Subject: Driverless pallet truck for our dealer range

Hello,

We make warehouse trucks and sell them through dealers. Their customers now ask for a driverless low-lift pallet truck that collects loaded pallets from the floor and carries them between goods-in, storage and the line. We expect to sell about 200 a year.

It has to carry 2000 kg, centred 600 mm from the heel of the forks, on 800 x 1200 mm wooden pallets entered from the short side. These have 95 mm clear under the deck and two openings 227 mm wide, one on each side of a 145 mm centre block. No boards cross the floor in the openings. We want the full load raised within 5 s and carried at least 100 mm clear of the floor, at 1.1 m/s or more.

Aisles are tight. The truck must be no wider than the pallet, turn within a radius of 1.7 m and pass under 2.3 m doorways. It must find its way without floor marks or reflectors, with loads that stand up to 1.7 m high. Floors are dry indoor concrete, with ramps up to 3 % and hollows up to 5 mm. Dealers deliver by van, so please keep its own mass under 550 kg.

People walk in the same aisles. In its main direction of travel the truck must stop before it touches anyone in its path, from full speed and fully laden. ISO 3691-4 applies. Staff must also be able to drive it slowly by hand, and to move it when its battery is dead.

One charge should last 8 hours. Our 48 V charging docks press against the side of the truck and can be set to any height. The dealers' fitters do all the servicing with ordinary tools, and that includes taking up wear.

Regards,
Product manager, warehouse trucks

The designer's answer:

**What the load asks of the wheels**

The payload weighs 19.6 kN. With the forks raised, the load rollers stand 1095 mm behind the drive wheel and the load centre 870 mm. The rollers therefore take 19.6 x 870 / 1095 = 15.6 kN of it, or 8.1 kN a fork with the truck's own share.

A counterbalanced truck would carry the pallet ahead of its wheels. With the load 0.7 m out and a counterweight 1 m back, it needs about 1.4 t of weight against a limit of 550 kg. So the forks run on rollers inside the pallet.

**One steered wheel, fixed rollers**

Two fixed drive wheels would have to drag the rollers sideways in every turn. One wheel that drives and steers avoids this, but for some scrub of the two rollers in each bogie, which stand 110 mm apart. At 90 degrees the truck turns about the point midway between its load rollers, and the bumper's corner sweeps 1.51 m with the forks down.

- **Traction.** The 230 mm wheel has a 2.2 kW motor and a 28:1 gearbox. At 3000 rpm this gives 1.29 m/s. A 3 % ramp with 1.5 % drag needs 2480 x 9.81 x 0.045 x 0.115 = 126 N m, against 175 N m rated.
- **Steering.** The servo gives 1.27 N m x 35 x 123/20 = 273 N m, about 230 after losses. Turning the laden wheel on the spot takes about 0.7 x 6600 N x 75/4 mm = 87 N m.
- **Bearing.** A crossed roller ring carries the drive unit. Hardened pins stop it just beyond 100 degrees each way.

**Which wheels get the springs**

Two casters steady the front. If the drive wheel were sprung for the empty truck, it would stay near 2.6 kN, and a laden stop at 1.2 m/s² would need a friction of 2480 x 1.2 / 2600 = 1.1. So the drive is mounted rigidly and the casters are sprung, with 720 N each. The drive wheel then carries 6.6 kN laden, and the same stop needs 0.45 before any weight transfer.

The price is that tyre wear unloads the wheel by 125 N per mm. Three 3 mm washers under the carrier at each pillar take this up, one for each 3 mm of wear. Grip thus depends on someone moving them when the controller calls for it, so the controller also refuses the next driverless trip until a fitter confirms the move. With 3 mm of wear in a 5 mm hollow the empty truck keeps 2.6 - 8 x 0.125 = 1.6 kN on the wheel.

**Lifting inside an 85 mm fork**

The pallet leaves 95 mm, so the lowered fork is 85 high. It is 180 wide and 560 over both, which leaves at least 19 mm to any block. The rollers are 80 mm high, so they rise into windows in the fork's top.

With the forks down, each bogie carries 7.7 kN on a 144 mm arm. The working lever is 32.3 mm, so each lift rod pushes with 7.7 x 144 / 32.3 = 34 kN. A cylinder in each fork would need a 49 mm bore at 180 bar. The fork is 54 mm deep inside, which leaves no room for its walls and mounts.

One 45 mm cylinder at the heel does the work instead. It lifts the fork frame, the rockers turn, and they push the rods that swing the arms down. Guide links 560 mm above the rockers complete a parallelogram, so the forks stay level within about 1 mm. The cylinder then needs only the weight of load and frame: 21 kN, or 132 bar, with relief at 180.

- **Rods.** These are S355 flat bar, 50 x 22 mm. As a plain bar one would buckle at about 139 kN; its threaded studs lower that. The weakest section, the root of its M22 x 2.5 stud, sees 34,000 / 281 = 121 MPa in plain compression; friction in the pins adds bending. Where the welds of the end cheeks begin, the stress is 34,000 / (2 x 12 x 20) = 71 MPa.
- **Pivots.** Quenched and tempered 20 mm pins run in dry bushes. At the rods' ends, where two bushes are each seated over 20 mm, the pressure is 34,000 / (2 x 20 x 20) = 42.5 MPa.
- **Swing arms.** Each is one investment casting, so no weld lies at the root of its lever.
- **Forks.** These are 6 mm S355 channels, doubled inside by 15 mm plates that run from the heel past the swing pin.

**A stop that begins before contact**

The bumper edge is 38 mm deep and leads the steel band by 29 mm or more. On its own it would allow only √(2 x 1.2 x 0.035) = 0.29 m/s. A safety laser scanner therefore looks ahead through a slit 110 to 150 mm above the floor.

From 1.29 m/s the truck brakes in 1.29² / 2.4 = 0.69 m. Reaction adds 0.19 m, a drive that fails to brake 0.19, wear 0.07 and tolerances 0.25, which makes 1.39 m, and the protective field is set to 1.50 m. On a 3 % fall the laden stop takes 2480 x 1.35 x 0.115 = 385 N m, and about 415 with the motor's inertia; the drive gives 450 at its peak and the spring brake 18 x 28 = 504.

Behind the bumper, an 8 mm sill lies flat and is braced by two struts. At the peak thrust of 3.9 kN it sees 3900 x 240/4 / (8 x 56²/6) = 56 MPa. The 6 mm apron alone would reach 570 and bend.

**Seeing over the load**

A 1.7 m load rises to 1.82 m when carried. The navigation lidar looks out above 2.03 m, over a head on two posts. A single central post would put the emergency buttons 300 mm further in from the truck's flanks. The posts are 4 mm steel channels and carry the emergency buttons, cameras and cables.

**Making 200 a year**

Chassis, forks and posts are laser-cut plate, bent where needed and welded. This asks for flat parts, few bends and pivot bores reamed in line after welding; openings in the left side plate let the reamer through. The front and head covers are vacuum-formed ABS, which asks for draft and round corners. An injection mould of that size makes little sense at this volume.

Motors, gearboxes, slewing ring, wheels, casters, hydraulics, battery, controllers and sensors are bought.

**Power and the turning cables**

The 48 V, 100 Ah lithium iron phosphate battery gives 3840 Wh from 80 % of its charge. At an estimated 450 W average that is 8.5 h. Charging contacts sit on the right side plate.

The traction motor turns with its wheel. Its two cables lie in a coil of 1.75 turns between a clamp on the motor and one on the bulkhead. Over the steering range the coil's radius changes from 57 to 78 mm, so the cables bend instead of twisting.

**Assembly and service**

The drive unit is built on its carrier and lowered through the floor plate onto four pillars. The fork frame is pinned on from behind. Shelf, electrical plate and battery go in from the front, and the covers close it.

Each lift rod has a hexagon sleeve reached through a window in the fork. A turn changes the rod by 1 mm, so a fitter levels the forks with spanners while all pins stay in. The scanner comes out at the front, over the bumper.

**Check against the brief**

- **2000 kg at 600 mm:** to be tested with an overload. The bending of forks, heel and pins, and the rods' buckling with their studs, aren't shown and have to be worked out first.
- **Pallet entry:** met, 85 mm in 95, with 19 mm or more beside the forks.
- **Carried clear of the floor:** met, 120 mm.
- **Lift within 5 s:** met, 130 mm at 30 mm/s is 4.3 s.
- **1.1 m/s:** met, 1.29 m/s.
- **Width, turn, height:** met, 758 mm, 1.51 m and 2.09 m.
- **Navigation over 1.7 m loads:** line of sight met; navigation to be tested on site.
- **Ramps and hollows:** climbing and hollows met by calculation. A laden stop on a 3 % fall needs a friction of 2480 x 1.35 / 6600 = 0.51 before weight transfer; to be tested.
- **550 kg:** about 480 kg estimated, to be weighed. Whether 2.09 m passes the doors of the dealers' vans is open: we need their height, and the portal may have to travel unbolted.
- **Stopping for people:** to be tested, laden and from full speed. The margin in the field is only 0.1 m.
- **ISO 3691-4:** missed. Nothing scans the flanks, and only the sensors in the forks' tips look behind.
- **Hand driving:** met, by hand wheel and throttle, at up to 0.3 m/s.
- **Dead battery:** power met by calculation, to be tested. A hand-held 24 V pack opens the brake, and the truck is pushed or towed, but nothing steers the wheel without power, so it follows its last steering angle. A socket on the load side of the battery isolator therefore takes a portable 48 V pack, to be supplied with the truck; neither pack is in the parts list yet. With the dead battery switched off, it powers steering and drive for the hand controls. At 0.3 m/s on a 3 % ramp the laden truck needs 2480 x 9.81 x 0.045 x 0.3 = 328 W, about 550 W with losses. Steering adds 430 W and the 24 V supply up to 320 W. That makes 1300 W, and the socket carries 48 x 30 = 1440 W.
- **8 hours:** to be tested; 8.5 h rests on the estimated average.
- **48 V dock:** to be tested; the contacts lie about 20 mm inside the bumper's face, so the dock has to reach over it. Please tell us its reach; if that is too short, the charging block must move outward.
- **Servicing with ordinary tools:** met for fork levelling and tyre wear. Open for worn load rollers: their axles are pressed into the bogie plates, so either the fitters have a press or whole bogies must be stocked as spares.
- **200 a year:** processes suit it; not costed.

Two weak spots can't stay. Nothing scans the flanks, so speed falls to between 0.35 and 0.15 m/s in turns. Nothing scans behind the forks beyond the sensors in their tips, so the truck keeps to 0.3 m/s forks first. Someone could be crushed either way, so a safety scanner low at each rear corner of the chassis must watch the flanks and, under the carried load, the way behind it. Their place and guards have still to be worked out: the scan plane has to pass over the bumper, 90 mm high, and under the carried pallet at 120 mm, and see past the heel. All 20 sockets of the safety controller are taken, so it needs more inputs too.

The model that follows doesn't have these scanners. Before release they must be tested with a load on, for the load rollers' shadows too, and empty, looking over the lowered forks; the lock with a worn tyre; and the 48 V pack on a dead, laden truck.

design.py (build123d, millimetres) builds the pieces and their assembly, and ends with product, the parts list, where each made piece names the folder of its shop programs. Its other words: bodies: what moves as one, the first standing still; joins: how the copies of a body hold; joints: a tree, each at 0 in the pose drawn; stops: copies that meet at the end of a range; loops: pins that close a linkage; couples: gears, screws, belts and cables; rolls: how it runs on the floor; springs: their two ends; cables: drawn only; order: each copy with the way it comes from, and how far; show: about six seconds of the product at work; along: threaded on before the wire is fixed; carries: the load of its use; yearly: how many are made in a year; spec: the ratings, loads, sizes and flows of such a product; drives: what moves each axis; tools: tool points with their payload; unit: two parts of one bought reducer or screw. Part 1 of 5:

FILE: design.py
"""Driverless low-lift pallet truck, 2000 kg, with a two-post portal. The drive end faces -y; the forks are raised."""

import functools
import math

from build123d import *


def sin(angle):
    return math.sin(math.radians(angle))


def cos(angle):
    return math.cos(math.radians(angle))


def tan(angle):
    return math.tan(math.radians(angle))


def polar(radius, angles):
    return [(radius * cos(a), radius * sin(a)) for a in angles]


def grid(xs, ys):
    return [(x, y) for x in xs for y in ys]


# ======================================================================== Sizes
SIDES = (-1, 1)  # left and right, seen from the drive end
CLEAR = {3: 3.4, 4: 4.5, 5: 5.5, 6: 6.6, 8: 9, 10: 11, 12: 13.5, 16: 17.5}  # ISO 273 clearance holes
PITCH = {3: 0.5, 4: 0.7, 5: 0.8, 6: 1, 8: 1.25, 10: 1.5, 12: 1.75, 16: 2, 20: 2.5}
LEAD_IN = 0.5  # chamfer on bores and shaft ends
SENSOR_D, SENSOR_PITCH = 12, 1  # M12 x 1 sensors
SWITCH_HOLE, BUTTON_HOLE = 22.3, 16.2  # IEC 60947-5-1 panel holes
GROMMET_HOLE, GROMMET_WALL = 30, 3

# ---- Chassis
BODY_HALF, BODY_REAR, BODY_TOP = 335, 45, 1080
SIDE_T = 10
INNER_HALF = BODY_HALF - SIDE_T
DECK_CREASE_Y = -102
SIDE_FRONT_Y, SIDE_BOTTOM = -368, 40
SIDE_FRONT_EDGE = [(SIDE_FRONT_Y, SIDE_BOTTOM), (SIDE_FRONT_Y, 422), (-138, 845), (DECK_CREASE_Y, 1050), (DECK_CREASE_Y, BODY_TOP)]
FLOOR_TOP, FLOOR_T = 190, 20
FLOOR_Z = FLOOR_TOP - FLOOR_T
FLOOR_WELL_R = 142  # well for the drive wheel
FLOOR_CABLE_HOLE = (85, -365)
BULKHEAD_REAR, BULKHEAD_T = -28, 10
BULKHEAD_FRONT = BULKHEAD_REAR - BULKHEAD_T
BULKHEAD_PORTS = grid((-130, 130), (380,))  # for the oil hose and the forks' cables
TOP_T = 12
TOP_Z = BODY_TOP - TOP_T
SKIRT_T = 6
BAND_HALF, BAND_FRONT, BAND_R, BAND_Z = 346, -459, 54, 150  # upper band of the skirt; the bumper leads it by 29 or more all round
BAND_FLAT, BAND_SWEEP, BAND_CROWN = 45, 6, 1800  # it follows the crown of the red cover from a flat at the scanner
APRON_HALF, APRON_FRONT, APRON_R, APRON_REAR = BODY_HALF + SKIRT_T, -456, 84, 12  # lower band
APRON_Z, APRON_TOP, APRON_SIDE_TOP = 42, 110, 90
SILL_Z, SILL_T, SILL_REAR, SILL_KNEE = 76, 8, -394, 190  # sill, wall and struts lead a blow on the bumper into the floor plate and the side plates
STRUT_X, STRUT_T, STRUT_REAR = 120, 10, -302
BUMPER_DEPTH, BUMPER_Z, BUMPER_H = 38, 46, 44
BUMPER_SCREW_Z = BUMPER_Z + BUMPER_H / 2
BUMPER_FRONT_X, BUMPER_SIDE_Y = (-200, 200), (-90,)
BUMPER_CABLE_X = 85
SCANNER_W, SCANNER_H, SCANNER_REAR, SCANNER_TOP = 80, 86, -375, 182  # compact safety scanner; its face lies 4 behind the band, and its whole window in the slit
SCANNER_BODY_H, SCANNER_WINDOW_H, SCANNER_WINDOW_D, SCANNER_CAP_D = 40, 30, 74, 64  # the scan plane lies in the middle of the window
SCANNER_PLUG, SCANNER_PLUG_Z = (10, 18, 14), 150  # keyed plug on its back, with the cable to the right
SCANNER_ROOM = 3  # in band, apron and wall, through which it goes in from the front
SCANNER_GAP_HALF, SCANNER_GAP_Z, SCANNER_GAP_TOP = SCANNER_W / 2 + SCANNER_ROOM, SCANNER_TOP - SCANNER_H - SCANNER_ROOM, SCANNER_TOP + 2
APRON_NOTCH_HALF = SCANNER_CAP_D / 2 + SCANNER_ROOM
SCANNER_NOTCH_REAR, SCANNER_NOTCH_R, LID_PLAY = SCANNER_REAR + 5, 8, 0.3  # in the floor plate, under a flush lid
SCANNER_BOLTS, SCANNER_SCREWS = grid((-8, 8), (-349,)), grid((-18, 18), (152,))
SCANNER_JACKS, JACK_L = [(-20, -356), (20, -356), (0, -336)], 10  # the two bolts draw the bracket against three set screws, which level it
SCANNER_BRACKET_T, SCANNER_BRACKET_TOP = 4, FLOOR_Z - 3
CHARGER_Y, CHARGER_Z, CHARGER_SIZE = -30, 298, (140, 95, 22)
CHARGER_BOLTS, CHARGER_CABLE = grid((-56, 56), (-34, 34)), (-38, 0)
SOUNDER_Y, SOUNDER_Z, SOUNDER_SIZE = -52, 818, (120, 92, 7)
SOUNDER_BOLTS, SOUNDER_CABLE = grid((-50, 50), (-36, 36)), (-24, 0)
RATING_PLATE_AT, RATING_PLATE = (-70, 716), (116, 96, 0.8)  # (y, z) on the right side plate
SMALL_PLATE_AT, SMALL_PLATE = (-22, 179), (66, 46, 2)
LIFTING_EYE_AT, LIFTING_EYE = (8, 975), 25  # in both side plates, for the shackles of a crane or a tow strap
COVER_BOLTS = [(-345, 249), (-235, 600)]
COVER_BRACKET_T = 6
REAR_COVER_T, REAR_COVER_HALF, REAR_COVER_Z = 2, 142, (896, 1058)  # flat on the bulkhead, so that nothing overhangs the heel within 190 of it
REAR_COVER_BOLTS = grid((-131, 131), (908, 1046))

# ---- Sprung casters. They only steady the truck: each carries 720 N, and the drive wheel takes all the rest of the front
# axle's load, 2.6 kN empty and 6.6 kN laden. Each mm of tyre wear moves 125 N to the casters, until the carrier's washers take it up.
CASTER_X, CASTER_Y, CASTER_TRAIL = 228, -290, 35
CASTER_D, CASTER_W, CASTER_PLATE_T = 100, 50, 8
CASTER_PLATE, CASTER_BOLTS = (175, 140), grid((-70, 70), (-52.5, 52.5))  # EN 12533 plate, holes 140 x 105
CASTER_PIVOT, CASTER_AXLE, CASTER_PIN = (-30, CASTER_D / 2), (CASTER_TRAIL, CASTER_D / 2), 14  # (y, z) from the swivel
CASTER_RANGE, CASTER_STOP_R, CASTER_STOP_D = (-9, 12), 30, 10  # the wheel drops 10 and rises 13.5
CASTER_ARM_X, CASTER_CHEEK_T, CASTER_CROWN_Z = CASTER_W / 2 + 5, 6, 131
SPRING_WIRE, SPRING_OD, SPRING_COILS, SPRING_FREE, SPRING_FITTED = 3.8, 25, 8, 76, 63  # 28 N/mm
SPRING_X, SPRING_Z, SPRING_SPIGOT = 44, CASTER_CROWN_Z - SPRING_FITTED, 3

# ---- Drive module
STEER_Y, STEER_RANGE = -185, 100
WHEEL_D, WHEEL_W, WHEEL_WEB = 230, 75, 12
AXLE_Z = WHEEL_D / 2
WHEEL_BOLTS = polar(47, range(18, 360, 72))
SPUR_RATIO, BEVEL_RATIO, COUNTERSHAFT_X, CROWN_R = 3.5, 8, 72, 71
MODULE, RING_TEETH, PINION_TEETH, BACKLASH, PLANETARY_RATIO = 2, 123, 20, 0.1, 35
PINION_X = MODULE * (RING_TEETH + PINION_TEETH) / 2
GEAR_Z, GEAR_W, GEAR_BORE = 274, 24, 70
PINION_W, PINION_BORE, PINION_KEY, PINION_KEY_TO, PINION_WASHER_T = 26, 16, 5, 10.3, 1.2  # DIN 6885 keyway
SLEW_Z, SLEW_BORE, SLEW_OD, SLEW_W, SLEW_TRACK = 300, 90, 210, 25, 147.5  # crossed roller ring 90 x 210 x 25
SLEW_TOP, SLEW_LAND_R, SLEW_PLAY = SLEW_Z + SLEW_W, 67, 0.04
SLEW_INNER_R, SLEW_OUTER_R, SLEW_ROLLER, SLEW_SINK = 56, 93.5, 10, 8.6
SLEW_BOLTS = polar(SLEW_OUTER_R, range(0, 360, 30))
GEAR_BOLTS, ADAPTER_BOLTS = polar(SLEW_INNER_R, range(0, 360, 60)), polar(SLEW_INNER_R, range(30, 360, 60))
GEARBOX_BOLTS, GEARBOX_FLANGE_T = polar(100, (60, 110, 155, 205, 250, 300)), 12
GEAR_SINK, ADAPTER_SINK, SINK_D = 9, 20, 14
STOP_R, STOP_D, STOP_HOLE = 112, 10, 9.96  # ISO 8734 pins, in holes from an undersize reamer
GEAR_STOP, CARRIER_STOPS = polar(STOP_R, (180,))[0], polar(STOP_R, (173 - STEER_RANGE, STEER_RANGE - 173))
STOP_L, STOP_SINK, ZERO_GAP = 40, 2, 2
ZERO_SWITCH_AT, ZERO_SWITCH_Z = (-STOP_R - 1, 0), GEAR_Z + STOP_SINK + STOP_L + ZERO_GAP  # over the gear's stop pin when the wheel is straight
GREASE_HOLE = polar(MODULE * RING_TEETH / 2, (-40,))[0]  # over the teeth
GUARD_Z, GUARD_WALL, GUARD_DRAFT, GUARD_R, GUARD_LOBE_R, GUARD_EDGE_R, GUARD_HOLE = 264.5, 2.2, 4, 131, 34, 6, 238
GUARD_RIM, GUARD_RIM_T, GUARD_BOLTS = (-160, 202, -141, 141, 110), 2.4, [(150, -75), (-130, -70), (-148, 25), (191, 0)]
CARRIER_Z, CARRIER_T, CARRIER_WAIST, CARRIER_WELL = 323, 20, 206, 160
CARRIER_TOP = CARRIER_Z + CARRIER_T
CARRIER_X, CARRIER_Y, CARRIER_EDGE = 250, 100, 27
CARRIER_BOLTS = grid((-CARRIER_X, CARRIER_X), (-CARRIER_Y, CARRIER_Y))
SERVO_NECK, SERVO_FLANGE_T, SERVO_BOLTS = 60, 10, grid((-36, 36), (-36, 36))
ADAPTER_TOP, ADAPTER_FLANGE_T, ADAPTER_R, ADAPTER_BORE, MOTOR_PILOT = 361, 14, 85, 60, 80
MOTOR_BOLTS, MOTOR_FLANGE_T = polar(72.5, range(45, 360, 90)), 12
MOTOR_R, ROTOR_R, AIR_GAP, MOTOR_TOP, BRAKE_TOP, ENCODER_TOP = 62, 38.3, 0.7, 519, 562, 580
WEAR_WASHER, WEAR_WASHER_T, WEAR_WASHERS = (13, 37), 3, 3  # ISO 7093, on each pillar; for each 3 mm of tyre wear one goes from under the carrier to under the bolt's head
PILLAR_TOP = CARRIER_Z - WEAR_WASHERS * WEAR_WASHER_T
PILLAR_D, PILLAR_H, PILLAR_SPIGOT, PILLAR_BOLT, PILLAR_THREAD = 40, PILLAR_TOP - FLOOR_TOP, (24, 12), 12, 26
GLANDS, GLAND_TOP, TERMINAL_BOX_Y = grid((-14, 14), (78,)), 507, 92
CLAMP_SIZE, CLAMP_CABLES, CLAMP_BOLTS = (72, 20, 28), (12, 8), grid((-28, 28), (0,))  # twin cable clamp; its holes are spaced like the glands
MAST_BOLTS, MAST_CLAMP_Z = grid((-18, 18), (462,)), 530
COIL_R, COIL_Z, COIL_PITCH, COIL_TURNS = 66, 590, 24, 1.75  # the motor's cables wind and unwind in this coil: R 57 to 78 over the steering range
COIL_CLAMP_X, COIL_CLAMP_Y, COIL_CLAMP_Z = -110, STEER_Y + COIL_R + GLANDS[1][0], 626
COIL_BOLTS = grid((COIL_CLAMP_X,), (582, 604))

# ---- Lift linkage
STROKE, FORK_TOP = 130, 215
TRACK = 190  # middle of each fork
PIN_D, PIN_PLAY, PIN_END_PLAY, PIN_HEAD, PIN_TAIL, PIN_RELIEF = 20, 0.04, 0.2, 4, 3.3, 0.6
CIRCLIP_T, CIRCLIP_SLOT, CIRCLIP_GROOVE = 1.2, 1.3, {20: 19, 25: 23.9}  # DIN 471
SHIM_T, SHIM_OD = 1, {20: 28, 25: 35}  # DIN 988; under each pin's head; a thinner or thicker one sets the end play across welded lugs
BUSH_OD, BUSH_FLANGE, BUSH_FLANGE_T = 23, 30, 1.5
BUSH_L, TANDEM_BUSH_L = 21.5, 11.5
LINK_T, LUG_T, LUG_GAP, LUG_R = 45, 12, 50, 20
LUG_X = (LUG_GAP + LUG_T) / 2
LINK_GRIP = LUG_GAP + 2 * LUG_T
ROCKER_L, ROCKER_RISE, ROCKER_LEVER, ROCKER_LEAN = 190, 85, 57, 32
ROCKER_ANGLE = math.degrees(math.asin(ROCKER_RISE / ROCKER_L))
LINK_RISE = 560  # from a rocker to the guide link above it
HEEL_PIN = (50, 235)  # points of the linkage are (y, z); its shim clears the 4 mm weld between rib and fork
CHASSIS_PIN = (HEEL_PIN[0] - ROCKER_L * cos(ROCKER_ANGLE), HEEL_PIN[1] - ROCKER_RISE)
ROD_PIN = (HEEL_PIN[0] + ROCKER_LEVER * sin(ROCKER_ANGLE - ROCKER_LEAN), HEEL_PIN[1] - ROCKER_LEVER * cos(ROCKER_ANGLE - ROCKER_LEAN))
LINK_CHASSIS_PIN, LINK_HEEL_PIN = ((y, z + LINK_RISE) for y, z in (CHASSIS_PIN, HEEL_PIN))
LINK_ENDS = (math.degrees(math.asin((ROCKER_RISE - STROKE) / ROCKER_L)), ROCKER_ANGLE)  # a guide link's slope, lowered and raised
SENSOR_ALONG, SENSOR_ACROSS = 52, LUG_R - 2  # the link's edge covers each switch 6 mm before the end of the lift
LIFT_SENSORS = [(LINK_CHASSIS_PIN[0] + SENSOR_ALONG * cos(a) - way * SENSOR_ACROSS * sin(a), LINK_CHASSIS_PIN[1] + SENSOR_ALONG * sin(a) + way * SENSOR_ACROSS * cos(a))
                for way, a in zip(SIDES, LINK_ENDS)]
ROLLER_D, ROLLER_W, ROLLER_SPAN = 80, 70, 110
BEARING_OD, BEARING_W, BEARING_INNER, BEARING_PRESS = 47, 14, 28.6, 0.02  # 6204, in an N7 seat
SWING_L, SWING_LEVER, SWING_LEAN = 144, 35, 20
SWING_PIN, BOGIE_RANGE = (835, 163), (-66, 6)  # lowered, the swing arms clear the floor by 15
SWING_ANGLE = math.degrees(math.asin((SWING_PIN[1] - ROLLER_D / 2) / SWING_L))
BOGIE_PIN = (SWING_PIN[0] + SWING_L * cos(SWING_ANGLE), ROLLER_D / 2)
LEVER_PIN = (SWING_PIN[0] + SWING_LEVER * sin(SWING_ANGLE - SWING_LEAN), SWING_PIN[1] + SWING_LEVER * cos(SWING_ANGLE - SWING_LEAN))
ROD_L = math.dist(ROD_PIN, LEVER_PIN)
ROD_ANGLE = math.degrees(math.atan2(LEVER_PIN[1] - ROD_PIN[1], LEVER_PIN[0] - ROD_PIN[0]))
ROD_H, ROD_THROAT, ROD_TAIL, ROD_BEVEL = 22, 60, 160, 5
ROD_LAP_H, ROD_LAP_END = 20, 140  # between the cheeks the bar is milled to their height, and passes under the fork's top
CHEEK_L, CHEEK_R, CHEEK_WAIST, CHEEK_WAIST_L = 130, 16, 16, 40  # the waist passes over the swing arm's hub
STUD_D, STUD_L, STUD_ENGAGED, STUD_PITCHES = 22, 50, 26, (1.5, 2.5)  # a turn of the adjuster alters the rod by 1 mm, and the lowered fork by 4.5 at its rollers; three turns each way
ADJUSTER_L, ADJUSTER_AF, ADJUSTER_THREAD, LOCK_NUT_T = 80, 32, 35, 11
ADJUSTER_AT = ROD_L - ROD_TAIL - STUD_L + STUD_ENGAGED - ADJUSTER_L  # its front end, from the rod's front pin
ROD_SHOULDER = ADJUSTER_AT + STUD_ENGAGED - STUD_L
HUB_D, HUB_L, SWING_R, LEVER_R, BRIDGE_L, SWING_BACK, CAST_FILLET = 32, 133, 17.5, 16.5, 26, (44, 9, 20), 1.2
ROLLER_GAP, SPACER_T, TANDEM_T, AXLE_END, AXLE_PRESS = 2, 1.5, 10, 16, 0.04
TANDEM_X = ROLLER_W / 2 + ROLLER_GAP + TANDEM_T / 2
SWING_SIDE_X = TANDEM_X + TANDEM_T / 2 + 2 + LUG_T / 2
BOGIE_GRIP = 2 * SWING_SIDE_X + LUG_T
RAM_BORE, RAM_ROD, RAM_TUBE, RAM_EYE, RAM_PIN, RAM_GAP = 45, 30, 55, 58, 25, 60
RAM_FOOT, RAM_HEAD = (15, 320), (15, 815)
RAM_LUG_X, RAM_GRIP = (RAM_GAP + LUG_T) / 2, RAM_GAP + 2 * LUG_T
FOOT_LUG_TOP, HEAD_LUG_FOOT = 650, 260  # the lugs run on as ribs, which spread the ram's moment over bulkhead and heel
REAMER_HOLES, REAMER_HOLE = [CHASSIS_PIN, LINK_CHASSIS_PIN, RAM_FOOT], 28  # in the left side plate, for line reaming the lugs

# ---- Fork frame
FORK_L, FORK_W, FORK_H, FORK_T, FORK_BEND = 1150, 180, 60, 6, 14
HEEL_Y, HEEL_T, HEEL_HALF, HEEL_TOP, HEEL_FRONT = 85, 8, TRACK + FORK_W / 2, 860, 20
WEB_T, GUSSET_TOP, PIN_ACCESS = 10, 480, 28  # sides and gussets, which carry the heel's moment into the forks' flanges; they end at the heel's face, outside the pallet
FORK_FRONT, FORK_TIP, FORK_SHOULDER, FORK_TAPER = 10, HEEL_Y + FORK_L, 1110, 1020
FORK_WINDOW, FORK_WINDOW_Y = 104, (SWING_PIN[0] - 60, SWING_PIN[0] + 250)
SPANNER_WINDOW, SPANNER_WINDOW_Y = 70, (535, 695)  # over the rod's adjuster
EYE_NOTCH, EYE_NOTCH_END = 96, 24  # the rod's front eye and its pin rise into it when the forks are down
PIVOT_PLATE_T, HEEL_CAP_FRONT = 15, 0  # the cap passes the bulkhead at more than a finger's 25
SWING_GRIP = FORK_W - 2 * FORK_T
NOSE_HALF, NOSE_ROOT_HALF, NOSE_H = 30, SWING_GRIP / 2 - PIVOT_PLATE_T, 35
NOSE_ROOT, NOSE_KNEE, NOSE_TIP = 1012, 1092, FORK_TIP - 4  # between the first two its legs are lapped on the pivot plates
TIP_SENSOR_Z = FORK_TOP - FORK_T - NOSE_H / 2
PALLET_SENSOR, FORK_CABLE_X = (116, 236), 58
PALLET_SIZE, PALLET_DECK, PALLET_RUNNER, PALLET_BOARDS = (800, 1200), 26, (48, 95), 11

# ---- Shelf and power parts
SHELF_Z, SHELF_T, SHELF_HALF, SHELF_Y = 482, 8, 318, (-412, -140)
SHELF_TOP = SHELF_Z + SHELF_T
LEDGE_W, LEDGE_T, LEDGE_Y = 30, 15, (-290, -140)
SHELF_BOLTS = grid((-307, 307), (-274, -156))
BATTERY_SIZE, BATTERY_Y, BATTERY_EAR_T = (565, 134, 214), -343, 4  # fifteen cells of 37 x 130 x 200
BATTERY_BOX = (220, 100, 60)  # on top, with the protection board
BATTERY_BOLTS, BATTERY_POLES = grid((-297, 297), (-20, 20)), grid((130, 160, 190), (28, 48))
PUMP_X, PUMP_Y, PUMP_TANK = -235, -205, 100
PUMP_BOLTS = [(PUMP_X + x, PUMP_Y + y) for x, y in ((60, 40), (60, -40), (-43, -59))]
SWITCHGEAR_X, SWITCHGEAR_BOLT = 252, 38
SWITCHGEAR_Y = {"Main contactor": -164, "Main fuse": -208, "Control fuse": -250}
ISOLATOR_AT, ISOLATOR_HOLE, ISOLATOR_BOLTS = (-90, 600), 56, grid((0,), (-42, 42))  # (y, z) in the left side plate
SERVICE_SOCKETS = {"Charging socket": (-100, 505), "Rescue socket": (-100, 430), "Pack socket": (-130, 355)}  # under the isolator
SERVICE_HOLE, SERVICE_BOLTS = 36, grid((0,), (-28, 28))
RESISTOR_AT, RESISTOR_SIZE, RESISTOR_BOLTS = (-248, 455), (60, 165, 30), grid((0,), (-74, 74))  # (x, z) on the bulkhead, which takes its heat

# ---- Electrical plate, with (x, z) of each unit's middle, and its width, height and depth
PANEL_T, PANEL_STANDOFF, PANEL_HALF, PANEL_Z, PANEL_TONGUE = 6, 12, 300, (788, 1030), (145, 672)
PANEL_FRONT = BULKHEAD_FRONT - PANEL_STANDOFF - PANEL_T
PANEL_BOLTS = [(-138, 1015), (138, 1015), (-130, 686), (130, 686)]
UNITS = {
    "Traction drive": ((-232, 905), (116, 170, 58)),
    "Steering drive": ((-122, 900), (72, 130, 44)),
    "Navigation computer": ((28, 962), (180, 92, 58)),
    "Safety controller": ((222, 965), (132, 86, 60)),
    "Converter": ((222, 848), (124, 60, 42)),
    "Motion controller": ((50, 728), (120, 60, 40)),
    "Distribution block": ((-68, 728), (92, 50, 36)),
    "Precharge relay": ((134, 848), (32, 60, 40)),
}
UNIT_EAR, UNIT_BASE = 14, 3
BOARD_AT, BOARD_SIZE, BOARD_T, BOARD_STANDOFF = (28, 838), (160, 90), 1.6, 8
BOARD_HOLES = grid((-74, 74), (-39, 39)) + grid((0,), (-25, 25))
BOARD_OUTPUTS, BOARD_INPUTS = ("front lamp", "rear lamp", "pump", "valve", "sounder"), ("pallet", "lowered", "raised")
BOARD_TERMINALS = {  # middle of each plug
    **{name: (20 * k - 50, 36) for k, name in enumerate((*BOARD_OUTPUTS, "supply"))},
    **{name: (20 * k - 10, -36) for k, name in enumerate((*BOARD_INPUTS, "bus"))},
    "buttons": (-70, 0), "enable": (-40, -36),
}

# ---- Deck and manual controls
DECK_T, DECK_HALF, DECK_NOSE_HALF, DECK_RUN, DECK_WING = 3, 272, 104, 196, 303
DECK_TOP = BODY_TOP + DECK_T
DECK_BOLTS = grid((-245, 245), (20,)) + grid((-40, 40), (-85,))
CONTROLS_Y, DECK_BUTTONS_X = -64, (89, 135, 181)
HAND_WHEEL_X, KNOB_X = -194, 33
HAND_WHEEL_D, HAND_WHEEL_Z, HAND_WHEEL_HUB, HAND_WHEEL_T, HAND_WHEEL_BORE = 104, 1090, (30, 10), 7, 10
KNOB_D, KNOB_H, KNOB_STEM, KNOB_THREAD, SET_SCREW_Z = 42, 50, 15, 16, 4.5
THROTTLE_PLUG, THROTTLE_SCREW = 20.6, 12  # spigot in the rail, and its cross screw underneath
RAIL_X, RAIL_END_X, RAIL_Z, RAIL_D, RAIL_WALL, RAIL_BEND, RAIL_FOOT = 230, 72, 1152, 25, 2, 50, 1062
RAIL_FLANGE_D, RAIL_FLANGE_T, RAIL_BOLTS = 60, 8, polar(22, (0, 120, 240))  # let into the deck and screwed to the top plate

# ---- Portal
POST_W, POST_T, POST_BEND, POST_L, POST_LEAN = 60, 4, 4, 772, 1
POST_X, POST_FRONT = BODY_HALF - POST_W / 2, -100
POST_INNER_REAR = -36
POST_PLATE_T, POST_SHELF_T, POST_COVER_T = 12, 8, 1.5
POST_BOLTS, POST_CABLE, POST_CABLE_HOLE = [(0, -82), (5, -12)], (0, -54), 25  # x points outward; the heads clear the welds under the top plate
POST_SHELF_Z, POST_SHELF_CABLE = (60, 338, 715), (6, -28)
POST_WINDOW_Z, POST_WINDOW_W, POST_WINDOW_REAR = (348, 402), 44, -72
POST_NOTCHES = [(-10, 90), (660, 705)]
POST_CAMERA, POST_CAMERA_SIZE, POST_CAMERA_BOLTS = (-4, -73), (38, 36, 50), grid((-14, 6), (-73,))
SWITCH_Y = -55
SELECTOR_Z, RIGHT_STOP_Z, RESET_Z, KEY_Z, LEFT_STOP_Z = 619, 570, 516, 453, 452  # along the post
HEAD_PLATE_T, HEAD_PLATE_NOTCH_Y = 6, -205  # the depth camera looks down through the notch
PEDESTAL_HALF, PEDESTAL_FOOT, PEDESTAL_T, PEDESTAL_Y = 66, 100, 5, (-192, -60)
PEDESTAL_BOLTS = grid((-88, 88), (-170, -82))
LIDAR_SPACER, LIDAR_SPACER_D, LIDAR_PLATE, LIDAR_D, LIDAR_H = 40, 12, (112, 136, 5), 72, 74
LIDAR_SCREWS = polar(26, (90, 210, 330))
CAMERA_TILT, CAMERA_FOOT_Y, CAMERA_UP, CAMERA_SCREW_X = 15, -194, 25, 52
CAMERA_BOLTS, BRACKET_T = grid((-30, 30), (-168,)), 3
LAMP_Y, LAMP_Z, LAMP_DIP, LAMP_SIZE, LAMP_BOLT_X = (-70, 22), 1794, 25, (112, 56, 52), 28
LAMP_CABLE_Y = sum(LAMP_Y) / 2
ANTENNA_AT = (200, -60)

# ---- Red cover: thermoformed ABS, drawn toward the front
COVER_WALL = 4.5
COVER_FRONT, COVER_REAR = -443, -104
COVER_HALF, COVER_DRAFT = 337, 1.5  # half width at the rear edge
COVER_TOP_DRAFT = 3
COVER_CROWN = 2400  # radius of the front, seen from above
COVER_BROW_Z, COVER_BROW_R = 590, 1100  # the nose curves back from this height
COVER_CORNER_R, COVER_CREASE_R, COVER_TOP_R = 40, 16, 14
COVER_GAP = 2  # shut line to the side plates and the floor plate
COVER_Z = FLOOR_TOP + COVER_GAP
SHOULDER_YAW, SHOULDER_TILT = 43, 21  # the two scooped faces that carry the screens
SHOULDER_OUT, SHOULDER_Z = 353, 949  # distance of that face from the origin, at the screen's middle
SHOULDER_SWEEP_Z, SHOULDER_SWEEP_R = 830, 250
SCREEN_ALONG = -35  # the screen's middle, along the shoulder
SCREEN_WINDOW, SCREEN_SCREW = (212, 142), 88
RECESS_LEFT, RECESS_RIGHT, RECESS_TOP, RECESS_BACK = -256, 35, 440, -345  # foot recess
RECESS_R, RECESS_EDGE_R, RECESS_DRAFT = 32, 10, 5
DECK_SCREW_X, DECK_SCREW_RUN = 92, 128  # the run is measured from the crease of the deck

# ---- Head cover: thermoformed ABS, drawn upward
HEAD_WALL, HEAD_DRAFT = 3, 3
HEAD_Z, HEAD_TOP = 1858, 2026
HEAD_HALF, HEAD_FRONT, HEAD_REAR, HEAD_CROWN = 336, -212, 64, 2400
HEAD_CORNER, HEAD_EDGE_R = 36, 11
HEAD_NOTCH_HALF, HEAD_NOTCH_Z = 72, 1975
HEAD_EAR_HALF, HEAD_EAR_Y, HEAD_EAR_TOP, HEAD_EAR_R = 362, (-166, 20), 1972, 20
HEAD_STEP_HALF, HEAD_STEP_TOP, HEAD_STEP_OUT, HEAD_STEP_R = 208, 1964, 8, 38
HEAD_BOSS_HALF, HEAD_BOSS_TOP, HEAD_BOSS_FRONT, HEAD_BOSS_R = 77, 1935, -230, 22
HEAD_RIM_HALF, HEAD_RIM_FRONT, HEAD_RIM_REAR = 370, -235, 72
HEAD_RIM_CORNER_Y = -198
HEAD_WINDOW_HALF, HEAD_WINDOW_TOP, HEAD_WINDOW_BACK, HEAD_WINDOW_R = 58, 1900, -220, 6
HEAD_SCREWS = grid((-354, 354), (-184, 56))
LIDAR_Y = -126
LIDAR_BOLTS = [(x, LIDAR_Y + y) for x in (-40, 40) for y in (-56, 56)]
LIDAR_CABLE_HOLE, HEAD_GROMMET_ROOM, HEAD_SPACER_ROOM = 20, 24, 14
PEDESTAL_TOP = HEAD_NOTCH_Z - HEAD_WALL - 1  # the lidar stands on steel, clear of the cover


# ======================================================================== Sketch and feature helpers
def outline(corners, mode=Mode.ADD):
    """A polygon in the current sketch. A corner (x, y, r) is rounded."""
    points, arcs = [Vector(*c[:2]) for c in corners], []
    for k, corner in enumerate(corners):
        here, radius = points[k], corner[2] if len(corner) > 2 else 0
        back, ahead = (points[k - 1] - here).normalized(), (points[(k + 1) % len(points)] - here).normalized()
        half = back.get_angle(ahead) / 2
        run = radius / tan(half)
        arcs.append((here + back * run, here + (back + ahead).normalized() * (radius / sin(half) - radius), here + ahead * run) if radius else (here, None, here))
    joined(arcs, mode)


def lobes(circles, mode=Mode.ADD):
    """The outline drawn tight round circles (x, y, r), listed anticlockwise; r = 0 is a corner."""
    normals = []
    for a, b in zip(circles, [*circles[1:], circles[0]]):
        normals.append(math.degrees(math.atan2(b[1] - a[1], b[0] - a[0]) - math.acos((a[2] - b[2]) / math.dist(a[:2], b[:2]))))
    arcs = []
    for k, (x, y, r) in enumerate(circles):
        start, turn = normals[k - 1], (normals[k] - normals[k - 1]) % 360
        first, middle, last = (Vector(x + r * cos(start + turn * f), y + r * sin(start + turn * f)) for f in (0, 0.5, 1))
        arcs.append((first, middle if r else None, last))
    joined(arcs, mode)


def joined(arcs, mode):
    """The face inside arcs (start, middle, end) and the lines between them."""
    edges = []
    for (start, middle, end), following in zip(arcs, [*arcs[1:], arcs[0]]):
        if middle is not None:
            edges.append(Edge.make_three_point_arc(start, middle, end))
        if (following[0] - end).length > 1e-6:
            edges.append(Edge.make_line(end, following[0]))
    face = Face(Wire(edges))
    add(face if face.normal_at().Z > 0 else -face, mode=mode)


def strip(points, thickness, radius):
    """Section of bent sheet: one face follows the points, the metal lies to their left; radius is the inner one, unless a point (x, y, r) has its own."""
    inner, points = [p[2] if len(p) > 2 else radius for p in points], [Vector(*p[:2]) for p in points]
    lefts = [Vector(a.Y - b.Y, b.X - a.X).normalized() for a, b in zip(points, points[1:])]
    near, far = [], []
    for k, p in enumerate(points):
        a, b = lefts[max(k - 1, 0)], lefts[min(k, len(lefts) - 1)]
        q, turn = p + (a + b) * (thickness / (1 + a.dot(b))), a.cross(b).Z
        radii = (0, 0) if abs(turn) < 1e-9 else (inner[k] + thickness, inner[k]) if turn > 0 else (inner[k], inner[k] + thickness)
        near.append((p.X, p.Y, radii[0]))
        far.append((q.X, q.Y, radii[1]))
    outline(near + far[::-1])


def rectangle(x0, x1, y0, y1, radius=0, mode=Mode.ADD):
    outline([(x0, y0, radius), (x1, y0, radius), (x1, y1, radius), (x0, y1, radius)], mode)


def holes(diameter, points):
    with Locations(*points):
        Circle(diameter / 2, mode=Mode.SUBTRACT)


def moved(points, by):
    return [(x + by[0], y + by[1]) for x, y in points]


def block(x0, x1, y0, y1, z0, z1, mode=Mode.ADD):
    with Locations(((x0 + x1) / 2, (y0 + y1) / 2, (z0 + z1) / 2)):
        Box(abs(x1 - x0), abs(y1 - y0), abs(z1 - z0), mode=mode)


def rod(diameter, start, end, at=((0, 0),), along="z", mode=Mode.ADD):
    """Round bars, or holes, along an axis; at gives the other two coordinates in the order x, y, z."""
    middle = (start + end) / 2
    spots = {"x": lambda a, b: Location((middle, a, b), (0, 90, 0)), "y": lambda a, b: Location((a, middle, b), (90, 0, 0)), "z": lambda a, b: Location((a, b, middle))}
    with Locations(*[spots[along](*p) for p in at]):
        Cylinder(diameter / 2, abs(end - start), mode=mode)


def bore(diameter, start, end, at=((0, 0),), along="z"):
    rod(diameter, start, end, at, along, Mode.SUBTRACT)


def facing(point, normal, x_dir=None):
    """A place whose z points along the normal."""
    return Plane(origin=point, z_dir=normal, x_dir=x_dir).location


def blind_thread(size, depth, places):
    """Tapped holes into the faces at these places, drilled three pitches deeper."""
    with Locations(*places):
        bore(size, -depth, 0)
        bore(size - PITCH[size], -depth - 3 * PITCH[size], 0)


def lead_ins(part, *diameters):
    """The mouths of the bores of these sizes."""
    return part.edges().filter_by(GeomType.CIRCLE).filter_by(lambda e: e.is_closed and any(abs(2 * e.radius - d) < 1e-3 for d in diameters))


def half_section(corners):
    """Half the section of a turned piece from corners (r, z), (r, z, chamfer) or (r, z, -radius)."""
    points = []
    for k, corner in enumerate(corners):
        size, here = corner[2] if len(corner) > 2 else 0, Vector(*corner[:2])
        if size > 0:
            points += [tuple(here + (Vector(*n[:2]) - here).normalized() * size)[:2] for n in (corners[k - 1], corners[(k + 1) % len(corners)])]
        else:
            points.append((here.X, here.Y, -size))
    with BuildSketch(mode=Mode.PRIVATE) as section:
        outline(points)
    return section.sketch


def turn(corners, plane=Plane.XY, mode=Mode.ADD):
    """Revolves a half section about the z of the plane."""
    revolve(plane * (Plane.XZ * half_section(corners)).faces()[0], Axis(plane.origin, plane.z_dir), mode=mode)


def ring(inner, outer, start, end, edge=0):
    return [(inner / 2, start, edge), (outer / 2, start, edge), (outer / 2, end, edge), (inner / 2, end, edge)]


def teeth(count):
    """An involute gear in the current sketch: 20 degrees, a tooth on +x."""
    pitch = MODULE * count / 2
    base, tip, root = pitch * cos(20), pitch + MODULE, pitch - 1.25 * MODULE
    involute = lambda r: math.degrees(math.sqrt((r / base) ** 2 - 1) - math.acos(base / r))
    half = lambda r: math.degrees((math.pi * MODULE / 2 - BACKLASH) / (2 * pitch)) + involute(pitch) - involute(max(r, base))
    low, edges = max(root, base), []
    for k in range(count):
        at = lambda r, way, step=0: Vector(*polar(r, [360 * (k + step) / count + way * half(r)])[0])
        edges += [Edge.make_three_point_arc(at(low, way), at((low + tip) / 2, way), at(tip, way)) for way in SIDES]
        edges += [Edge.make_line(at(root, way), at(low, way)) for way in SIDES if low > root]
        edges += [Edge.make_three_point_arc(at(tip, -1), at(tip, 0), at(tip, 1)), Edge.make_three_point_arc(at(root, 1), at(root, 0, 0.5), at(root, -1, 1))]
    face = Face(Wire(edges))
    add(face if face.normal_at().Z > 0 else -face)


ALONG_X = Plane.YZ  # for what is turned about the x axis


# ======================================================================== Chassis
def side_plate(equipped):
    with BuildPart() as plate:
        with BuildSketch(Plane.YZ):
            outline([(BODY_REAR, SIDE_BOTTOM, 15), (BODY_REAR, BODY_TOP), *SIDE_FRONT_EDGE[::-1]])
            holes(CLEAR[6], COVER_BOLTS)
            holes(LIFTING_EYE, [LIFTING_EYE_AT])
            holes(CLEAR[5], grid(BUMPER_SIDE_Y, (BUMPER_SCREW_Z,)))
            if equipped:
                holes(6, moved(CHARGER_BOLTS, (CHARGER_Y, CHARGER_Z)))
                holes(22, moved([CHARGER_CABLE], (CHARGER_Y, CHARGER_Z)))
                holes(4, moved(SOUNDER_BOLTS, (SOUNDER_Y, SOUNDER_Z)))
                holes(14, moved([SOUNDER_CABLE], (SOUNDER_Y, SOUNDER_Z)))
            else:
                holes(ISOLATOR_HOLE, [ISOLATOR_AT])
                holes(CLEAR[5], moved(ISOLATOR_BOLTS, ISOLATOR_AT))
                holes(REAMER_HOLE, REAMER_HOLES)
                for at in SERVICE_SOCKETS.values():
                    holes(SERVICE_HOLE, [at])
                    holes(CLEAR[5], moved(SERVICE_BOLTS, at))
        extrude(amount=SIDE_T / 2, both=True)
    return plate.part


def make_left_side_plate():
    return side_plate(False)


def make_right_side_plate():
    return side_plate(True)


def band_line():
    """The inner face of the skirt's band, from the middle to its right end, as corners (x, y, r)."""
    half, front, knee = BAND_HALF - SKIRT_T, BAND_FRONT + SKIRT_T, BAND_FLAT + BAND_CROWN * tan(BAND_SWEEP / 2)
    return [(knee, front, BAND_CROWN), (half, front + (half - knee) * tan(BAND_SWEEP), BAND_R - SKIRT_T), (half, SIDE_FRONT_Y, 0)]


def make_floor_plate():
    with BuildPart() as plate:
        with BuildSketch(Plane.XY.offset(FLOOR_Z)):
            right = [*band_line(), (INNER_HALF, SIDE_FRONT_Y), (INNER_HALF, BULKHEAD_REAR)]
            outline(right + [(-x, *rest) for x, *rest in right[::-1]])
            for side in SIDES:  # the rockers swing in these slots
                rectangle(side * TRACK - LUG_GAP / 2, side * TRACK + LUG_GAP / 2, CHASSIS_PIN[0] - 28, 0, 8, Mode.SUBTRACT)
                holes(10, moved(CASTER_BOLTS, (side * CASTER_X, CASTER_Y)))
            rectangle(-SCANNER_GAP_HALF, SCANNER_GAP_HALF, BAND_FRONT - 20, SCANNER_NOTCH_REAR, SCANNER_NOTCH_R, Mode.SUBTRACT)
            holes(2 * FLOOR_WELL_R, [(0, STEER_Y)])
            holes(GROMMET_HOLE, [FLOOR_CABLE_HOLE])
            holes(PILLAR_SPIGOT[0] + 0.5, moved(CARRIER_BOLTS, (0, STEER_Y)))
        extrude(amount=FLOOR_T)
        blind_thread(5, 12, [facing((x, y, FLOOR_Z), (0, 0, -1)) for x, y in SCANNER_BOLTS])
    return plate.part


def make_scanner_lid():
    """Welded into the floor plate over the scanner, and dressed flush."""
    half, front, radius = SCANNER_GAP_HALF - LID_PLAY, BAND_FRONT + SKIRT_T, SCANNER_NOTCH_R + 1
    with BuildPart() as lid:
        with BuildSketch(Plane.XY.offset(FLOOR_TOP)):
            outline([(-half, front), (half, front), (half, SCANNER_NOTCH_REAR, radius), (-half, SCANNER_NOTCH_REAR, radius)])
        extrude(amount=-SKIRT_T)
    return lid.part


def make_bulkhead():
    with BuildPart() as plate:
        with BuildSketch(Plane.XZ.offset(-BULKHEAD_REAR)):
            rectangle(-INNER_HALF, INNER_HALF, FLOOR_TOP, TOP_Z)
            for side in SIDES:
                x0, x1 = side * TRACK - LUG_GAP / 2, side * TRACK + LUG_GAP / 2
                rectangle(x0, x1, FLOOR_Z, HEEL_PIN[1], 8, Mode.SUBTRACT)
                rectangle(x0, x1, LINK_CHASSIS_PIN[1] - 52, LINK_CHASSIS_PIN[1] + 74, 8, Mode.SUBTRACT)
            rectangle(22 - REAR_COVER_HALF, REAR_COVER_HALF - 22, REAR_COVER_Z[0] + 20, REAR_COVER_Z[1] - 20, 20, Mode.SUBTRACT)  # cooling air for the electrical plate
            holes(GROMMET_HOLE, BULKHEAD_PORTS)
            holes(6, PANEL_BOLTS)
            holes(5, REAR_COVER_BOLTS + COIL_BOLTS + moved(RESISTOR_BOLTS, RESISTOR_AT))
        extrude(amount=BULKHEAD_T)
    return plate.part


def post_points(points, side, height):
    """Points of a post's end plate, seen from above, at that height along the post."""
    return [(side * (POST_X - height * tan(POST_LEAN) + x), y) for x, y in points]


def make_top_plate():
    with BuildPart() as plate:
        with BuildSketch(Plane.XY.offset(TOP_Z)):
            rectangle(-INNER_HALF, INNER_HALF, DECK_CREASE_Y, BODY_REAR)
            for side in SIDES:
                holes(CLEAR[10], post_points(POST_BOLTS, side, POST_PLATE_T / 2))
                holes(GROMMET_HOLE, post_points([POST_CABLE], side, POST_PLATE_T / 2))
            holes(6, DECK_BOLTS + moved(RAIL_BOLTS, (RAIL_X, CONTROLS_Y)))
            holes(44, [(HAND_WHEEL_X, CONTROLS_Y)])
            holes(28, grid(DECK_BUTTONS_X, (CONTROLS_Y,)))
            holes(RAIL_D + 1, [(RAIL_X, CONTROLS_Y)])
        extrude(amount=TOP_T)
    return plate.part


def make_skirt_band():
    with BuildPart() as band:
        with BuildSketch(Plane.XY.offset(BAND_Z)):
            strip(band_line()[::-1] + [(-x, y, r) for x, y, r in band_line()], SKIRT_T, 0)
        extrude(amount=FLOOR_TOP - BAND_Z)
        with BuildSketch(Plane.XZ.offset(-BAND_FRONT)):
            rectangle(-SCANNER_GAP_HALF, SCANNER_GAP_HALF, APRON_TOP, SCANNER_GAP_TOP, 4)
        extrude(amount=-SKIRT_T, mode=Mode.SUBTRACT)
    return band.part


def make_apron():
    with BuildPart() as apron:
        with BuildSketch(Plane.XY.offset(APRON_Z)):
            strip([(-APRON_HALF, APRON_REAR), (-APRON_HALF, APRON_FRONT), (APRON_HALF, APRON_FRONT), (APRON_HALF, APRON_REAR)], SKIRT_T, APRON_R - SKIRT_T)
        extrude(amount=APRON_TOP - APRON_Z)
        with BuildSketch(Plane.YZ):  # it drops to the bumper's height along the sides
            outline([(SIDE_FRONT_Y + 15, APRON_TOP), (SIDE_FRONT_Y + 45, APRON_SIDE_TOP), (BODY_REAR, APRON_SIDE_TOP), (BODY_REAR, APRON_TOP)])
            with Locations(*grid(BUMPER_SIDE_Y, (BUMPER_SCREW_Z,))):
                Circle(CLEAR[5] / 2)
        extrude(amount=APRON_HALF, both=True, mode=Mode.SUBTRACT)
        with BuildSketch(Plane.XZ.offset(-APRON_FRONT)):
            rectangle(-APRON_NOTCH_HALF, APRON_NOTCH_HALF, SCANNER_GAP_Z, BAND_Z, 4)
        extrude(amount=-SKIRT_T, mode=Mode.SUBTRACT)
        bore(CLEAR[5], APRON_FRONT, APRON_FRONT + SKIRT_T, grid(BUMPER_FRONT_X, (BUMPER_SCREW_Z,)), "y")
        bore(14, APRON_FRONT, APRON_FRONT + SKIRT_T, [(BUMPER_CABLE_X, BUMPER_SCREW_Z)], "y")
    return apron.part


def sill_back():
    """The rear edge of the sill, from right to left; it passes in front of the casters."""
    right = [(INNER_HALF, SIDE_FRONT_Y), (SILL_KNEE, SILL_REAR)]
    return right + [(-x, y) for x, y in right[::-1]]


def make_sill():
    """Lies flat behind the bumper and makes a deep beam of the apron."""
    front = [(BODY_HALF, APRON_FRONT + SKIRT_T, APRON_R - SKIRT_T), (BODY_HALF, SIDE_FRONT_Y)]
    with BuildPart() as sill:
        with BuildSketch(Plane.XY.offset(SILL_Z)):
            outline(front + sill_back() + [(-x, *rest) for x, *rest in front[::-1]])
        extrude(amount=SILL_T)
    return sill.part

def make_slit_wall():
    """Hangs the sill from the floor plate, and shuts the scanner's slit toward the wheels."""
    with BuildPart() as wall:
        with BuildSketch(Plane.XY.offset(SILL_Z + SILL_T)):
            strip(sill_back(), SKIRT_T, SKIRT_T)
        extrude(amount=FLOOR_Z - SILL_Z - SILL_T)
        with BuildSketch(Plane.XZ.offset(-SILL_REAR)):
            rectangle(-SCANNER_GAP_HALF, SCANNER_GAP_HALF, SCANNER_GAP_Z, FLOOR_TOP, 6)
        extrude(amount=SKIRT_T, mode=Mode.SUBTRACT)
    return wall.part


def make_strut():
    with BuildPart() as strut:
        with BuildSketch(Plane.YZ):
            outline([(SILL_REAR, SILL_Z), (SILL_REAR + 14, SILL_Z, 6), (STRUT_REAR, FLOOR_Z - 14, 6), (STRUT_REAR, FLOOR_Z), (SILL_REAR, FLOOR_Z)])
        extrude(amount=STRUT_T / 2, both=True)
    return strut.part


def make_rocker_lug():
    y, z = CHASSIS_PIN
    with BuildPart() as lug:
        with BuildSketch(Plane.YZ):
            lobes([(y - 45, FLOOR_Z, 0), (y, z, LUG_R - 1), (y + 45, FLOOR_Z, 0)])
            holes(PIN_D, [CHASSIS_PIN])
        extrude(amount=LUG_T / 2, both=True)
        chamfer(lead_ins(lug.part, PIN_D), LEAD_IN)
    return lug.part


def make_link_lug():
    y, z = LINK_CHASSIS_PIN
    with BuildPart() as lug:
        with BuildSketch(Plane.YZ):
            lobes([(y, z, LUG_R), (y + 36, z - 34, 10), (BULKHEAD_FRONT, z - 48, 0), (BULKHEAD_FRONT, z + 60, 0), (y + 36, z + 44, 10)])
            holes(PIN_D, [LINK_CHASSIS_PIN])
            holes(SENSOR_D, LIFT_SENSORS)
        extrude(amount=LUG_T / 2, both=True)
        chamfer(lead_ins(lug.part, PIN_D), LEAD_IN)
    return lug.part


def make_ram_foot_lug():
    """Stands against the floor plate's edge and runs up the bulkhead; the ram's port passes above its eye."""
    y, z = RAM_FOOT
    with BuildPart() as lug:
        with BuildSketch(Plane.YZ):
            outline([(BULKHEAD_REAR, FLOOR_Z), (BULKHEAD_REAR + 16, FLOOR_Z), (y + RAM_PIN, z - 22, 40), (y + RAM_PIN, z + RAM_PIN, 22), (y - 15, z + 36, 12), (y - 15, z + 110, 100),
                     (BULKHEAD_REAR + 8, FOOT_LUG_TOP), (BULKHEAD_REAR, FOOT_LUG_TOP)])
            holes(RAM_PIN, [RAM_FOOT])
        extrude(amount=LUG_T / 2, both=True)
        chamfer(lead_ins(lug.part, RAM_PIN), LEAD_IN)
    return lug.part


def pillar_section():
    spigot, depth = PILLAR_SPIGOT[0] / 2, PILLAR_SPIGOT[1]
    return [(0, -depth), (spigot, -depth, 1), (spigot, 0), (PILLAR_D / 2, 0, LEAD_IN), (PILLAR_D / 2, PILLAR_H, 1), (0, PILLAR_H)]


def make_pillar():
    """Its spigot finds its place in the floor plate; the drive's carrier is bolted on four of them, over washers."""
    with BuildPart() as pillar:
        turn(pillar_section())
        blind_thread(PILLAR_BOLT, PILLAR_THREAD, [Pos(0, 0, PILLAR_H)])
    return pillar.part


def make_ledge():
    with BuildPart() as ledge:
        with BuildSketch():
            rectangle(INNER_HALF - LEDGE_W, INNER_HALF, *LEDGE_Y)
            holes(8, [p for p in SHELF_BOLTS if p[0] > 0])
        extrude(amount=LEDGE_T / 2, both=True)
    return ledge.part


def switchgear_bolts():
    return grid((SWITCHGEAR_X - SWITCHGEAR_BOLT, SWITCHGEAR_X + SWITCHGEAR_BOLT - 6), SWITCHGEAR_Y.values())


def make_shelf():
    front, rear = SHELF_Y
    with BuildPart() as shelf:
        with BuildSketch(Plane.XY.offset(SHELF_Z)):
            right = [(SHELF_HALF - 33, front, 10), (SHELF_HALF, front + 42, 10), (SHELF_HALF, rear, 5)]
            bay = [(200, rear, 5), (200, -282, 25), (-135, -282, 25), (-135, rear, 5)]  # open for both motors
            outline(right + bay + [(-x, y, r) for x, y, r in right[::-1]])
            holes(CLEAR[8], SHELF_BOLTS)
            holes(8, moved(BATTERY_BOLTS, (0, BATTERY_Y)) + PUMP_BOLTS)
            holes(5, switchgear_bolts())
            holes(PUMP_TANK + 4, [(PUMP_X, PUMP_Y)])
        extrude(amount=SHELF_T)
    return shelf.part


def unit_bolts(name):
    """The two screws of a unit on the electrical plate, from its middle."""
    width, height, _ = UNITS[name][1]
    return [(side * (width / 2 - 10), side * (height + UNIT_EAR) / 2) for side in SIDES]


def make_electrical_plate():
    (low, high), (tongue, foot) = PANEL_Z, PANEL_TONGUE
    with BuildPart() as plate:
        with BuildSketch(Plane.XZ.offset(-PANEL_FRONT - PANEL_T)):
            right = [(tongue, foot, 8), (tongue, low, 8), (PANEL_HALF, low, 8), (PANEL_HALF, high, 8)]
            outline(right + [(-x, z, r) for x, z, r in right[::-1]])
            holes(CLEAR[6], PANEL_BOLTS)
            holes(4, [p for name, (middle, _) in UNITS.items() for p in moved(unit_bolts(name), middle)])
            holes(3, moved(BOARD_HOLES, BOARD_AT))
        extrude(amount=PANEL_T)
    return plate.part


def make_io_board():
    with BuildPart() as board:
        with BuildSketch():
            Rectangle(*BOARD_SIZE)
            holes(3.2, BOARD_HOLES)
        extrude(amount=BOARD_T)
    return board.part


def make_rear_cover():
    with BuildPart() as cover:
        with BuildSketch(Plane.XZ.offset(-BULKHEAD_REAR)):
            rectangle(-REAR_COVER_HALF, REAR_COVER_HALF, *REAR_COVER_Z, 6)
            holes(CLEAR[5], REAR_COVER_BOLTS)
            with Locations((0, sum(REAR_COVER_Z) / 2)), GridLocations(76, 12, 3, 9):
                SlotOverall(66, 6, mode=Mode.SUBTRACT)
        extrude(amount=-REAR_COVER_T)
    return cover.part


def make_cable_mast():
    """On the traction motor's terminal box; it holds the turning end of the cable coil."""
    with BuildPart() as mast:
        with BuildSketch(Plane.XZ.offset(-TERMINAL_BOX_Y)):
            rectangle(-CLAMP_SIZE[0] / 2, CLAMP_SIZE[0] / 2, MAST_BOLTS[0][1] - 12, MAST_CLAMP_Z + CLAMP_SIZE[1] / 2, 5)
            holes(CLEAR[5], MAST_BOLTS + moved(CLAMP_BOLTS, (0, MAST_CLAMP_Z)))
        extrude(amount=-BRACKET_T)
    return mast.part


def make_cable_bracket():
    """On the bulkhead; it holds the fixed end of the cable coil."""
    with BuildPart() as bracket:
        with BuildSketch(Plane.YZ.offset(COIL_CLAMP_X)):
            strip([(BULKHEAD_FRONT, COIL_BOLTS[0][1] - 12), (BULKHEAD_FRONT, COIL_CLAMP_Z), (COIL_CLAMP_Y - 40, COIL_CLAMP_Z)], BRACKET_T, BRACKET_T)
        extrude(amount=20, both=True)
        bore(CLEAR[5], BULKHEAD_FRONT - BRACKET_T, BULKHEAD_FRONT, COIL_BOLTS, "y")
        bore(CLEAR[5], COIL_CLAMP_Z - BRACKET_T, COIL_CLAMP_Z, [(COIL_CLAMP_X, COIL_CLAMP_Y + along) for along, _ in CLAMP_BOLTS])
    return bracket.part


def make_scanner_bracket():
    top, thickness = SCANNER_BRACKET_TOP, SCANNER_BRACKET_T
    with BuildPart() as bracket:
        with BuildSketch(Plane.YZ):
            strip([(SCANNER_JACKS[-1][1] + 9, top), (SCANNER_REAR, top), (SCANNER_REAR, SCANNER_SCREWS[0][1] - 10)], thickness, thickness)
        extrude(amount=SCANNER_JACKS[1][0] + 8, both=True)
        bore(CLEAR[5], top - thickness, top, SCANNER_BOLTS)
        bore(5, top - thickness, top, SCANNER_JACKS)
        bore(CLEAR[5], SCANNER_REAR, SCANNER_REAR + thickness, SCANNER_SCREWS, "y")
    return bracket.part


def make_cover_bracket():
    """Bonded to a flank of the red cover; it reaches back behind the side plate."""
    (y0, z0), (y1, z1) = COVER_BOLTS
    with BuildPart() as bracket:
        with BuildSketch(Plane.YZ):
            outline([(y0 - 38, z0 - 20, 6), (y0 + 14, z0 - 20, 6), (y0 + 14, z0 + 190, 30), (y1 + 24, z1 + 20, 8), (y0 - 38, z1 + 20, 6)])
            holes(6, COVER_BOLTS)
        extrude(amount=COVER_BRACKET_T / 2, both=True)
    return bracket.part


def make_nut_strip():
    with BuildPart() as bar:
        with BuildSketch():
            RectangleRounded(2 * DECK_SCREW_X + 30, 30, 5)
            holes(6, grid((-DECK_SCREW_X, DECK_SCREW_X), (0,)))
        extrude(amount=-COVER_BRACKET_T)
    return bar.part


# ======================================================================== Deck and manual controls
def make_deck():
    nose = (DECK_CREASE_Y - DECK_RUN * cos(COVER_TOP_DRAFT), BODY_TOP - DECK_RUN * sin(COVER_TOP_DRAFT))
    with BuildPart() as deck:
        with BuildSketch(Plane.YZ):
            strip([nose, (DECK_CREASE_Y, BODY_TOP), (BODY_REAR, BODY_TOP)], DECK_T, DECK_T)
        extrude(amount=DECK_WING, both=True)
        with BuildSketch(deck_slope()):  # the front follows the nose and the shoulders; the back lies between the posts
            right = [(DECK_NOSE_HALF, 2 - DECK_RUN, 30), (DECK_WING, -10, 3), (DECK_HALF, -10, 3), (DECK_HALF, 200, 0)]
            outline(right + [(-x, y, r) for x, y, r in right[::-1]])
            holes(CLEAR[6], grid((-DECK_SCREW_X, DECK_SCREW_X), (-DECK_SCREW_RUN,)))
        extrude(amount=30, both=True, mode=Mode.INTERSECT)
        bore(CLEAR[6], BODY_TOP, DECK_TOP, DECK_BOLTS)
        bore(SWITCH_HOLE, BODY_TOP, DECK_TOP, [(HAND_WHEEL_X, CONTROLS_Y)])
        bore(BUTTON_HOLE, BODY_TOP, DECK_TOP, grid(DECK_BUTTONS_X, (CONTROLS_Y,)))
        bore(RAIL_FLANGE_D + 2, BODY_TOP, DECK_TOP, [(RAIL_X, CONTROLS_Y)])
    return deck.part


def make_rail():
    with BuildPart() as rail:
        with BuildLine(Plane.XZ):
            FilletPolyline((RAIL_X, RAIL_FOOT), (RAIL_X, RAIL_Z), (RAIL_END_X, RAIL_Z), radius=RAIL_BEND)
        with BuildSketch(Plane((RAIL_X, 0, RAIL_FOOT))):
            Circle(RAIL_D / 2)
            Circle(RAIL_D / 2 - RAIL_WALL, mode=Mode.SUBTRACT)
        sweep()
        bore(CLEAR[4], RAIL_Z - RAIL_D, RAIL_Z, [(RAIL_END_X + THROTTLE_SCREW, 0)])
    return rail.part


def make_rail_flange():
    with BuildPart() as flange:
        with BuildSketch():
            Circle(RAIL_FLANGE_D / 2)
            holes(RAIL_D + 0.3, [(0, 0)])
            holes(CLEAR[6], RAIL_BOLTS)
        extrude(amount=RAIL_FLANGE_T)
    return flange.part


def hand_wheel_section():
    (hub, neck), bore_r = HAND_WHEEL_HUB, HAND_WHEEL_BORE / 2
    top = neck + HAND_WHEEL_T
    return [(bore_r, 0, LEAD_IN), (hub / 2, 0, LEAD_IN), (hub / 2, neck, -1), (HAND_WHEEL_D / 2, neck, -2), (HAND_WHEEL_D / 2, top, -3), (bore_r, top, LEAD_IN)]


def make_hand_wheel():
    hub, neck = HAND_WHEEL_HUB
    with BuildPart() as wheel:
        turn(hand_wheel_section())
        bore(CLEAR[6], neck, neck + HAND_WHEEL_T, [(KNOB_X, 0)])
        bore(4, -hub / 2, 0, [(0, SET_SCREW_Z)], "y")  # set screw on the shaft's flat
    return wheel.part


def knob_section():
    return [(0, 0), (KNOB_STEM / 2, 0, LEAD_IN), (KNOB_STEM / 2, KNOB_H - 28, -4), (KNOB_D / 2, KNOB_H - 22, -7), (KNOB_D / 2, KNOB_H, -10), (0, KNOB_H)]


def make_knob():
    with BuildPart() as knob:
        turn(knob_section())
        blind_thread(6, KNOB_THREAD, [Rot(180, 0, 0)])
    return knob.part
